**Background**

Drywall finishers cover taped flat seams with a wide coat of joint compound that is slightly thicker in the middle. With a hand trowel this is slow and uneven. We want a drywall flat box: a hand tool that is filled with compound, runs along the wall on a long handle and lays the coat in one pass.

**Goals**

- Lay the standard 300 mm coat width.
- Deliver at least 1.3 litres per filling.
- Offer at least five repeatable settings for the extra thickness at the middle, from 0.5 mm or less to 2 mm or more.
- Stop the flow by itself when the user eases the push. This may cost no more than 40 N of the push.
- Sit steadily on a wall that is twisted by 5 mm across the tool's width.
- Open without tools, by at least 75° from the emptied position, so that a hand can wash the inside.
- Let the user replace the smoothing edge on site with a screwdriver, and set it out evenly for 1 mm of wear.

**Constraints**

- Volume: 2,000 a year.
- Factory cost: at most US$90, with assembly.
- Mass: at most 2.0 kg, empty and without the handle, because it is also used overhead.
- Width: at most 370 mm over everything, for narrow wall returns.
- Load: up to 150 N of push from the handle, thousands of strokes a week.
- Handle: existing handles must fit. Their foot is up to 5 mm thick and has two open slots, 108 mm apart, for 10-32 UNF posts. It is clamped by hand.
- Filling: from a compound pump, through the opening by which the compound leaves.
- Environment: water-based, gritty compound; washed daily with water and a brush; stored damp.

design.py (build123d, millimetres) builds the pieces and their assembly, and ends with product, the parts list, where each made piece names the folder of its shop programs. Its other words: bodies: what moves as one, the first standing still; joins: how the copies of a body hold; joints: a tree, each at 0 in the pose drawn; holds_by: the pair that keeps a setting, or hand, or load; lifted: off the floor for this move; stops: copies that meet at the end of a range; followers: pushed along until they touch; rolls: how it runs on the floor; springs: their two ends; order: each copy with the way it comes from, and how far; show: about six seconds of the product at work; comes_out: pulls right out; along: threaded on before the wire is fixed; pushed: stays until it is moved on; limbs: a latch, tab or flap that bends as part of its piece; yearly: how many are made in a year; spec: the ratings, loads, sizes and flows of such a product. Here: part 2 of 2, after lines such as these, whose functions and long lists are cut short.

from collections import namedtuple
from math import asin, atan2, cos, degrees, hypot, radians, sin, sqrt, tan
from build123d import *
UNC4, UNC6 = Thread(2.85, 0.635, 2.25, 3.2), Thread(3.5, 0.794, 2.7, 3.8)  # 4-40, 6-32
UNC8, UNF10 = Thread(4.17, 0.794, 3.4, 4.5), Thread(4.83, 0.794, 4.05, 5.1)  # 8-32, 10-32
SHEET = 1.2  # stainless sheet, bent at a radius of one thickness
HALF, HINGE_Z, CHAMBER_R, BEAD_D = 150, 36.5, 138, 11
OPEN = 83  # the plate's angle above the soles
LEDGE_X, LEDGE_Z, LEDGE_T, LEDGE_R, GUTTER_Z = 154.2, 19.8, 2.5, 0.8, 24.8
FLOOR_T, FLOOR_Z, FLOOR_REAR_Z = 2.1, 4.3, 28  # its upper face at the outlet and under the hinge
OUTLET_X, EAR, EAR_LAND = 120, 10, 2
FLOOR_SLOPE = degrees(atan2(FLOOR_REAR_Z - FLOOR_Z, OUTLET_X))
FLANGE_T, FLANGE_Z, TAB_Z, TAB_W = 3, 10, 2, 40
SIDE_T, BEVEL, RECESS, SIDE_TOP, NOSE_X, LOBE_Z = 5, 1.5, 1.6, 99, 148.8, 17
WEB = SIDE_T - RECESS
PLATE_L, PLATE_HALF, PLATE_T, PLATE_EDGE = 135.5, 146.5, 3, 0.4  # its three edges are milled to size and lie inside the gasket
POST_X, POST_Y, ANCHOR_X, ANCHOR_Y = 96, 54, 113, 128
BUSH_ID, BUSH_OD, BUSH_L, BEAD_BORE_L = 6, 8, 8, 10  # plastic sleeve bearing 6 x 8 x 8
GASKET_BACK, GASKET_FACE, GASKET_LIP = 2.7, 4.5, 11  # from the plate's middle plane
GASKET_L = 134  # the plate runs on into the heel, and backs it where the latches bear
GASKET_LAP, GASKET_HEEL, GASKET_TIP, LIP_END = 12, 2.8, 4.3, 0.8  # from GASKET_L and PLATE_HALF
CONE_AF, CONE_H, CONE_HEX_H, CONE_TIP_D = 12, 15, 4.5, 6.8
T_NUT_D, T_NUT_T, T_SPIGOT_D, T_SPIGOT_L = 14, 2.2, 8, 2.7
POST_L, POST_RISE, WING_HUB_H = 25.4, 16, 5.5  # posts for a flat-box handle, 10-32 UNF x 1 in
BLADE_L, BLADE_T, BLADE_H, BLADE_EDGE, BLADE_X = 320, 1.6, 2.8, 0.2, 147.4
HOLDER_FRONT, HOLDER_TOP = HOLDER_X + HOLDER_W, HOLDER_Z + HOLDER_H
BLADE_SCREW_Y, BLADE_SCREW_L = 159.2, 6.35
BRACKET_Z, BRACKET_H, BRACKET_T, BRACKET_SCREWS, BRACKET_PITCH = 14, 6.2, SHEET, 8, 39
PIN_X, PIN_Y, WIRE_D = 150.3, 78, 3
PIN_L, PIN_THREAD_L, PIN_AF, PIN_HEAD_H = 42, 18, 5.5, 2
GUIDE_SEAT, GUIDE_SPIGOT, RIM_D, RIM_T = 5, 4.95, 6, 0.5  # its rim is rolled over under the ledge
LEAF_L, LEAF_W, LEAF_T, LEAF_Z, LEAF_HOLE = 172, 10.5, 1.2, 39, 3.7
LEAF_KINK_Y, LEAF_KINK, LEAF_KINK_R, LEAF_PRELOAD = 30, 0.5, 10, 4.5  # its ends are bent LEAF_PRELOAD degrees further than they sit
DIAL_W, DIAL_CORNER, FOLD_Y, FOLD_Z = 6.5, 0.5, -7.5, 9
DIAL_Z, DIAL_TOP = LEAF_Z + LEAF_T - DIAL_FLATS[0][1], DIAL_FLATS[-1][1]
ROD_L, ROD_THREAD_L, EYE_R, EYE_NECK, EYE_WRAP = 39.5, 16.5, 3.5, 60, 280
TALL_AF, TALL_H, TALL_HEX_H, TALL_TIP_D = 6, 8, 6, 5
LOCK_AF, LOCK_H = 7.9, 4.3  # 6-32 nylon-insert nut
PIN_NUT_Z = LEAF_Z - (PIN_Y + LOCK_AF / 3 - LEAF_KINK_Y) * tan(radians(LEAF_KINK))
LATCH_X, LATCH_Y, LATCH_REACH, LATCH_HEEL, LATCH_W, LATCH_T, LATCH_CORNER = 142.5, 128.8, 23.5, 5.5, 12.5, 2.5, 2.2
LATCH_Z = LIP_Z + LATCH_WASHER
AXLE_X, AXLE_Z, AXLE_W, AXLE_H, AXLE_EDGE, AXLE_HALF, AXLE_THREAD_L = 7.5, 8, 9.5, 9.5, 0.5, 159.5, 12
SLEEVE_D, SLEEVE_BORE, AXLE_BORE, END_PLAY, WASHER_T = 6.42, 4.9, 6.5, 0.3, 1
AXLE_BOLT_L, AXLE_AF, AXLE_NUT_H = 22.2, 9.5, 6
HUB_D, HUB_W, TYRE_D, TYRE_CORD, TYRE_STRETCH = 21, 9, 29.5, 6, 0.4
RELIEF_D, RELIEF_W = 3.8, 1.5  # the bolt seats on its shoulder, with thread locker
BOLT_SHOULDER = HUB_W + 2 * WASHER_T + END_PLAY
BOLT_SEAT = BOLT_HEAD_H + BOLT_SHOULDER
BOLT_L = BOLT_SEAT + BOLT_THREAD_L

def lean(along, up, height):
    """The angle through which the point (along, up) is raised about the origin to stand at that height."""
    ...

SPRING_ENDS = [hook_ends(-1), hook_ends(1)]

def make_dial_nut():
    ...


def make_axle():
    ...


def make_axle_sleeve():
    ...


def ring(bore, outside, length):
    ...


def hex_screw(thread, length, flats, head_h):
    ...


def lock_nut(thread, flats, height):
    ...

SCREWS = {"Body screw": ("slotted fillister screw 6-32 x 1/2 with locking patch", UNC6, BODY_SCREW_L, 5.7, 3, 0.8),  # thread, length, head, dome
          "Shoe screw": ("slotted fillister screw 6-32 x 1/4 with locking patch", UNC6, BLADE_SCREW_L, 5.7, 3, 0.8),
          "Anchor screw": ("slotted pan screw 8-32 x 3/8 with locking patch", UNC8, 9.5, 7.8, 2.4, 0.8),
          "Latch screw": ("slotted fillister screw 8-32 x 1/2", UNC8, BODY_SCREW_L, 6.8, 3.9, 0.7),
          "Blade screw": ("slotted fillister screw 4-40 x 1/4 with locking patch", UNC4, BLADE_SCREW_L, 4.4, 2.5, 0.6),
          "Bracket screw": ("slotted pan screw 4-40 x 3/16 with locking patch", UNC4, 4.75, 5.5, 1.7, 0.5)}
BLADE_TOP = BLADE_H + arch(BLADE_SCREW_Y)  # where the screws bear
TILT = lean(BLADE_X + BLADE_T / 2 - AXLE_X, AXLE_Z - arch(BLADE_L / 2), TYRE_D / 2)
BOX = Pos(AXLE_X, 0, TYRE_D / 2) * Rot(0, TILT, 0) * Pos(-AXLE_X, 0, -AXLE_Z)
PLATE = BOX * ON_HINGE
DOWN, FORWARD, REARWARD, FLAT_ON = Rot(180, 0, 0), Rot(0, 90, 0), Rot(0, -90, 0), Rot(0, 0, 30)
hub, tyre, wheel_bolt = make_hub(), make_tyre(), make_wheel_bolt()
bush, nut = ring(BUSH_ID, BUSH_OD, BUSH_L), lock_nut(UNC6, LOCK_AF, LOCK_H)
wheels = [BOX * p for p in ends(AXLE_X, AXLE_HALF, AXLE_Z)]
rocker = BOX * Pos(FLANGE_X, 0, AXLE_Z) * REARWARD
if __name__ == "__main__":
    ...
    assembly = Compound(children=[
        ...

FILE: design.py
        BOX * Pos(PIN_X, 0, LEDGE_Z) * make_dial_nut(),  # Dial nut-1
        BOX * Pos(AXLE_X, 0, AXLE_Z) * make_axle(),  # Axle-1
        rocker * Pos(0, 0, WASHER_T) * make_axle_sleeve(),  # Axle sleeve-1
        *[rocker * Pos(0, 0, z) * ring(UNF10.clear, 11, WASHER_T) for z in (0, WASHER_T + AXLE_W + END_PLAY)],  # Axle washer

        rocker * Pos(0, 0, 2 * WASHER_T + AXLE_W + END_PLAY) * hex_screw(UNF10, AXLE_BOLT_L, LOCK_AF, 3),  # Axle bolt-1
        rocker * Pos(0, 0, -FLANGE_T) * DOWN * lock_nut(UNF10, AXLE_AF, AXLE_NUT_H),  # Axle nut-1
        *[w * Pos(0, 0, z) * ring(6.6, 14.3, WASHER_T) for z in (0, WASHER_T + HUB_W + END_PLAY) for w in wheels],  # Wheel washer
        *[w * Pos(0, 0, (BOLT_SHOULDER - HUB_W) / 2) * hub for w in wheels],  # Hub
        *[w * Pos(0, 0, (BOLT_SHOULDER - BUSH_L) / 2) * bush for w in wheels],  # Bush
        *[w * Pos(0, 0, BOLT_SHOULDER / 2) * tyre for w in wheels],  # Tyre
        *[w * Pos(0, 0, BOLT_SEAT) * DOWN * wheel_bolt for w in wheels],  # Wheel bolt
    ])


def at(*point):
    return list((BOX * Pos(*point)).position)


def way(*vector):
    return list((Rot(0, TILT, 0) * Pos(*vector)).position)


def helix(thread, male, start, end, axis=(0, 0, 1)):
    return {"male": male, "d": thread.d, "pitch": thread.pitch, "from": Vector(axis) * start, "to": Vector(axis) * end}


THREADS = {"Plate nut": [helix(UNF10, False, 0, CONE_H)], "T nut": [helix(UNF10, False, 0, T_NUT_T + T_SPIGOT_L)],
           "Dial rod": [helix(UNC6, True, -ROD_L, ROD_THREAD_L - ROD_L)], "Dial nut": [helix(UNC6, False, 0, TALL_H)],
           "Wheel bolt": [helix(UNF10, True, BOLT_SEAT + RELIEF_W, BOLT_L)],
           "Axle": [helix(UNF10, False, AXLE_HALF, AXLE_HALF - AXLE_THREAD_L, (0, s, 0)) for s in (-1, 1)]}


def made(name, material, finish):
    return {"folder": name.lower().replace(" ", "_"), "material": material, "finish": finish,
            **({"threads": THREADS[name]} if name in THREADS else {}), **({"set": True} if name in ("Pin guide", "Rivet", "Blade holder") else {})}


def threaded(name, thread, length):
    """A bought stainless screw (its thread runs down) or nut (up)."""
    return {"bought": name + ", stainless", "material": "stainless steel 304", "finish": "stainless steel",
            "threads": [helix(thread, length < 0, 0, length)]}


def copies(name, *numbers):
    return [f"{name}-{n}" for n in numbers or (1, 2)]


def put(names, side, travel=30):
    return {"put": names, "from": side, "travel": travel}


UP, BELOW, AHEAD, BEHIND, LEFT, RIGHT = way(0, 0, 1), way(0, 0, -1), way(1, 0, 0), way(-1, 0, 0), [0, -1, 0], [0, 1, 0]
OUTER, INNER = (way(-s * sin(radians(OPEN)), 0, s * cos(radians(OPEN))) for s in (1, -1))
HANDS = [(1, "left", LEFT, RIGHT), (2, "right", RIGHT, LEFT)]  # copy number, side, outward, inward

LATCHED = OPEN - lean(GASKET_L + GASKET_HEEL, GASKET_BACK, LATCH_Z - HINGE_Z)  # the gasket's heel meets the latches
# the plate nuts meet the floor just before the gasket's side lips would meet its screw port
EMPTY = OPEN + FLOOR_SLOPE - lean(POST_X - CONE_TIP_D / 2, -PLATE_T / 2 - CONE_H, (FLOOR_REAR_Z - HINGE_Z) * cos(radians(FLOOR_SLOPE)))
LATCH_RANGE = [-180 - lean(HALF - LATCH_Y, NOSE_X - 0.7 - LATCH_X, -LATCH_W / 2), 90 + lean(LATCH_REACH, LATCH_W / 2 - LATCH_CORNER, HALF - LATCH_Y)]
DIAL_RANGE = [-180 - lean(FOLD_Z, -FOLD_Y, -WIRE_D / 2), 180 + lean(DIAL_TOP, FOLD_Y + SHEET, -WIRE_D / 2)]  # the fold meets the rod
ROCK = lean(HALF + WEB, AXLE_H / 2, LOBE_Z - AXLE_Z)
WING_TURN = 360 * (POST_RISE - PLATE_T / 2 - T_NUT_T - WING_HUB_H) / UNF10.pitch
BLADE_TURN = 360 * (BLADE_TOP + BLADE_SCREW_L - HOLDER_TOP) / UNC4.pitch
PIN_LIFT = LEDGE_Z - LEDGE_T - RIM_T - HOLDER_TOP - PIN_HEAD_H
LEAF_ROOT, LEAF_SWING = 19, 11
LEAF_LIFT = (PIN_Y - LEAF_KINK_Y) * tan(radians(LEAF_PRELOAD))  # its middle rises so far when the dial lets go

RED, BLACK, STEEL = "#b5121f anodised", "#18181a anodised", "stainless steel"
product = {
    "name": "Drywall flat finishing box, 300 mm",
    "yearly": 2000,

    "pieces": {
        **{name: made(name, material, finish) for names, material, finish in [
            (["Front plate", "Bottom plate", "Pressure plate"], "aluminium 6061-T6", RED),
            (["Left side plate", "Right side plate", "Axle"], "aluminium 6061-T6", BLACK),
            (["Latch"], "aluminium 6063-T6", "aluminium"),
            (["Pivot", "Plate nut", "T nut", "Anchor", "Dial nut", "Wheel bolt"], "stainless steel 303", STEEL),
            (["Bracket", "Clip", "Left shoe", "Right shoe", "Pin guide", "Dial", "Dial rod", "Rivet"], "stainless steel 304", STEEL),
            (["Return spring", "Blade", "Leaf spring"], "stainless spring steel 301", STEEL),
            (["Axle sleeve"], "brass C360", "brass"),
            (["Blade holder", "Crown pin"], "brass C260", "brass"),
            (["Gasket", "Hinge seal", "Flexible strip"], "rubber NBR", "black rubber"),  # 70 Shore A
            (["Hub"], "acetal (POM)", "black plastic"),
            (["Tyre"], "rubber NBR", "white plastic")] for name in names},  # white rubber
        **{name: threaded(title, thread, -length) for name, (title, thread, length, *_) in SCREWS.items()},
        "Post": threaded("socket cap screw 10-32 x 1", UNF10, -POST_L),
        "Axle bolt": threaded("hexagon screw 10-32 x 7/8", UNF10, -AXLE_BOLT_L),
        "Wing nut": threaded("wing nut 10-32", UNF10, WING_HUB_H),
        "Axle nut": threaded("nylon-insert lock nut 10-32", UNF10, AXLE_NUT_H),
        "Latch nut": threaded("thin nylon-insert lock nut 8-32", UNC8, LOCK_H),
        "Lock nut": threaded("nylon-insert lock nut 6-32", UNC6, LOCK_H),
        "Wave washer": {"bought": "DIN137 M4", "material": "stainless spring steel 301", "finish": STEEL},
        "Latch washer": {"bought": "nylon washer 4.3 x 12 x 1.5", "material": "PA6", "finish": "white plastic"},
        "Pivot washer": {"bought": "nylon washer 6.4 x 11 x 0.8", "material": "PA6", "finish": "white plastic"},
        "Bush": {"bought": "plastic sleeve bearing 6 x 8 x 8", "material": "acetal (POM)", "finish": "white plastic"},
        "Axle washer": {"bought": "brass washer 5.1 x 11 x 1", "material": "brass C260", "finish": "brass"},
        "Wheel washer": {"bought": "brass washer 6.6 x 14.3 x 1", "material": "brass C260", "finish": "brass"}},
    "bodies": {
        "box": [],  # the blade holder is a spring: each flat of the dial presses the crown about 0.4 flatter
        "plate": ["Pressure plate-1", "Gasket-1", *copies("Bush"), *copies("Plate nut"), *copies("T nut"), *copies("Post"),
                  *copies("Anchor", 3, 4), *copies("Anchor screw", 3, 4)],
        "dial": ["Dial-1"],
        "blade": ["Blade-1"],
        "leaf": ["Leaf spring-1"],
        "axle": ["Axle-1", *copies("Wheel bolt"), *copies("Wheel washer", 1, 2, 3, 4)],
        **{f"{hand} {body}": names for n, hand, *_ in HANDS for body, names in [
            ("wheel", [f"Hub-{n}", f"Tyre-{n}", f"Bush-{n + 2}"]), ("latch", [f"Latch-{n}"]), ("wing nut", [f"Wing nut-{n}"]),
            ("pin", [f"Crown pin-{n}", f"Lock nut-{n}"]), ("blade screw", [f"Blade screw-{n}"])]}},
    "joints": [
        # with the latches turned in, the plate only works from LATCHED to EMPTY
        {"name": "press", "type": "hinge", "on": "box", "moves": "plate", "at": at(0, 0, HINGE_Z), "axis": RIGHT, "range": [0, EMPTY]},
        {"name": "dial", "type": "hinge", "on": "box", "moves": "dial", "at": at(PIN_X, 0, DIAL_Z), "axis": BEHIND, "range": DIAL_RANGE,
         "holds_by": ["Leaf spring-1", "Dial-1"]},  # on the five flats; on its back, fully open, it leaves the leaf unloaded
        {"name": "leaf", "type": "slide", "on": "box", "moves": "leaf", "at": at(PIN_X, 0, LEAF_Z), "axis": UP, "range": [LEDGE_Z + TALL_H - LEAF_Z, LEAF_LIFT]},
        # each screw pushes out only its own end of the blade
        {"name": "blade", "type": "slide", "on": "box", "moves": "blade", "at": at(BLADE_X, 0, BLADE_TOP), "axis": BELOW, "range": [0, BLADE_H],
         "comes_out": True, "lifted": True, "holds_by": ["Blade holder-1", "Blade-1"]},
        {"name": "axle", "type": "hinge", "on": "box", "moves": "axle", "at": at(AXLE_X, 0, AXLE_Z), "axis": AHEAD, "range": [-ROCK, ROCK], "lifted": True},
        *[joint for n, hand, (_, s, _), _ in HANDS for joint in [
            {"name": f"{hand} wheel", "type": "hinge", "on": "axle", "moves": f"{hand} wheel", "axis": RIGHT,
             "at": at(AXLE_X, s * (AXLE_HALF + BOLT_SHOULDER / 2), AXLE_Z)},
            {"name": f"{hand} latch", "type": "hinge", "on": "box", "moves": f"{hand} latch", "at": at(LATCH_X, s * LATCH_Y, LATCH_Z),
             "axis": way(0, 0, -s), "range": LATCH_RANGE, "holds_by": [f"Wave washer-{n}", f"Latch-{n}"]},
            {"name": f"{hand} pin", "type": "turn-slide", "on": "box", "moves": f"{hand} pin", "at": at(PIN_X, s * PIN_Y, LEDGE_Z), "axis": UP,
             "range": [0, PIN_LIFT], "holds_by": "load"},  # the sprung holder and the compound lift it, and the leaf presses it back
            {"name": f"{hand} blade screw", "type": "screw", "on": "box", "moves": f"{hand} blade screw", "axis": BELOW, "pitch": UNC4.pitch,
             "at": at(BLADE_X, s * BLADE_SCREW_Y, HOLDER_TOP), "range": [0, BLADE_TURN], "lifted": True},
            {"name": f"{hand} wing nut", "type": "screw", "on": "plate", "moves": f"{hand} wing nut", "axis": OUTER, "pitch": UNF10.pitch,
             "at": list((PLATE * Pos(POST_X, s * POST_Y, 0)).position), "range": [0, WING_TURN]}]]],
    "limbs": [{"name": f"{hand} leaf arm", "of": "Leaf spring-1", "at": at(PIN_X, s * LEAF_ROOT, LEAF_Z), "axis": way(s, 0, 0),
               "range": [-lean(PIN_Y - LEAF_ROOT, 0, LEAF_LIFT), LEAF_SWING],
               "box": [[-LEAF_W, min(s * LEAF_ROOT, s * LEAF_L), -1], [LEAF_W, max(s * LEAF_ROOT, s * LEAF_L), LEAF_T + 1]]}
              for _, hand, (_, s, _), _ in HANDS],
    "followers": [{"joint": "leaf", "between": ["Leaf spring-1", "Dial-1"], "toward": 1},
                  *[{"joint": f"{hand} leaf arm", "between": [f"{hand} leaf arm", f"Lock nut-{n}"], "toward": -1} for n, hand, *_ in HANDS],
                  {"joint": "blade", "between": ["Blade-1", *copies("Blade screw")], "pushed": True}],
    "stops": [
        {"joint": "press", "at": 0, "between": ["Gasket-1", "Anchor-1"]},
        {"joint": "press", "at": EMPTY, "between": ["Plate nut-1", "Bottom plate-1"]},
        *[{"joint": "dial", "at": end, "between": ["Dial-1", "Dial rod-1"]} for end in DIAL_RANGE],
        {"joint": "axle", "at": -ROCK, "between": ["Axle-1", "Left side plate-1"]},
        {"joint": "axle", "at": ROCK, "between": ["Axle-1", "Right side plate-1"]},
        *[{"joint": f"{hand} latch", "at": end, "between": [f"Latch-{n}", f"{hand.title()} side plate-1"]}
          for n, hand, *_ in HANDS for end in LATCH_RANGE]],
    # the bushes are sold oversize and drawn as fitted; the tyres are stretched into their grooves
    "joins": [["Gasket-1", "Pressure plate-1", "snap"], ["Blade holder-1", "Flexible strip-1", "stake"],
              *[join for n in (1, 2) for join in [[f"Pin guide-{n}", "Front plate-1", "stake"], [f"Bush-{n}", "Pressure plate-1", "press"],
                                                  [f"Bush-{n + 2}", f"Hub-{n}", "press"], [f"Tyre-{n}", f"Hub-{n}", "press"]]]],
    "springs": [{"copy": "Leaf spring-1", "from": ["left pin", at(PIN_X + WIRE_D, -PIN_Y, PIN_NUT_Z)], "to": ["right pin", at(PIN_X + WIRE_D, PIN_Y, PIN_NUT_Z)]},
                *[{"copy": f"Return spring-{n}", "from": ["box", at(*a)], "to": ["plate", at(*b)]}
                  for n, (a, b) in enumerate(SPRING_ENDS, 1)]],  # the hooks slide round their anchors as the plate swings
    "rolls": {"along": [-1, 0, 0], "wheels": [["left wheel", "Tyre-1"], ["right wheel", "Tyre-2"]]},
    "order": [
        {"put": ["Front plate-1"]}, put(copies("Pin guide"), UP, 10), put(copies("Crown pin"), BELOW, 45), put(copies("Lock nut"), UP, 20),
        {"group": "dial", "steps": [{"put": ["Dial rod-1"]}, put(["Dial-1"], UP), put(["Rivet-1"], AHEAD), put(["Leaf spring-1"], BELOW), put(["Dial nut-1"], BELOW)]},
        {"put": ["@dial"], "path": [way(0, 0, 12), way(30, 0, 0)]}, put(["Lock nut-3"], BELOW),
        *[put(copies(name), UP) for name in ("Latch washer", "Latch", "Wave washer", "Latch screw")], put(copies("Latch nut"), BELOW, 8),
        *[{"group": hand, "steps": [{"put": [f"{hand.title()} side plate-1"]}, put([f"Pivot-{n}", f"Anchor-{n}"], inward),
                                    put([f"Body screw-{n + 10}", f"Anchor screw-{n}"], outward), put([f"Pivot washer-{n}"], inward)]}
          for n, hand, outward, inward in HANDS],
        {"group": "plate", "steps": [{"put": ["Pressure plate-1"]}, put(["Bush-1"], LEFT), put(["Bush-2"], RIGHT),
                                     put(["Gasket-1"], way(cos(radians(OPEN)), 0, sin(radians(OPEN))), 140),
                                     put(copies("T nut") + copies("Anchor", 3, 4), OUTER), put(copies("Anchor screw", 3, 4), INNER),
                                     put(copies("Wing nut"), OUTER), put(copies("Post"), OUTER), put(copies("Plate nut"), INNER)]},
        # the seal is drawn into its dovetail, and the bead is laid squarely against it
        {"group": "hinge", "steps": [{"put": ["Bottom plate-1"]}, put(["Hinge seal-1"], RIGHT, 315), put(["@plate"], AHEAD)]},
        put(["@left"], LEFT), put(copies("Body screw", 1, 3), LEFT), put(["@hinge"], RIGHT, 315), put(copies("Body screw", 5, 7, 9), LEFT),
        put(["@right"], RIGHT), put(copies("Body screw", 2, 4, 6, 8, 10), RIGHT),
        {"group": "trowel", "steps": [{"put": ["Blade holder-1"]}, put(["Flexible strip-1"], BEHIND), put(["Blade-1"], BELOW),
                                      put(["Bracket-1"], AHEAD)]},
        put(["@trowel"], BELOW), put(copies("Bracket screw", *range(1, BRACKET_SCREWS + 1)), AHEAD),
        *[step for n, hand, out, _ in HANDS for step in [
            {"put": [f"Clip-{n}"], "path": [out, way(0, 0, 4.75), way(0, 20 * out[1], 0)]},
            {"put": [f"{hand.title()} shoe-1"], "path": [way(-3, 0, 0), way(0, 20 * out[1], 0)]},
            put(copies("Shoe screw", n, n + 2), out)]],
        put(copies("Blade screw"), UP), put(copies("Return spring"), OUTER),  # stretched, and hooked on one end at a time
        *[{"group": f"{hand} wheel", "steps": [{"put": [f"Hub-{n}"]}, put([f"Bush-{n + 2}", f"Tyre-{n}"], out)]} for n, hand, out, _ in HANDS],
        {"group": "axle", "steps": [{"put": ["Axle-1"]}, put(["Axle sleeve-1"], BEHIND),
                                    *[put([name], out) for n, hand, out, _ in HANDS
                                      for name in (f"Wheel washer-{n}", f"@{hand} wheel", f"Wheel washer-{n + 2}", f"Wheel bolt-{n}")]]},
        *[put([name], BEHIND) for name in ("Axle washer-1", "@axle", "Axle washer-2", "Axle bolt-1")], put(["Axle nut-1"], AHEAD, 12)],
    "show": [
        {"move": {"press": LATCHED + 3}, "seconds": 1.2},
        {"move": {"left latch": 90, "right latch": 90}, "seconds": 0.7},
        {"move": {"press": LATCHED, "dial": 90}, "seconds": 1},
        {"move": {"press": EMPTY, "roll": 250}, "seconds": 2.5},
        {"move": {"press": LATCHED}, "seconds": 0.8}],
    "spec": {"size": [None, 348, None], "grams": 1850,
             "loads": [{"joint": "press", "newtons": 150}, {"in": "Front plate-1", "bar": 0.05}],
             "flows": [{"of": "joint compound (water-based)", "bar": 0.05, "in": at(POST_X, 0, HINGE_Z), "out": at(OUTLET_X + EAR / 2, 0, FLOOR_Z - 1),
                        "open": {"press": LATCHED}, "bore": 8}]},
}
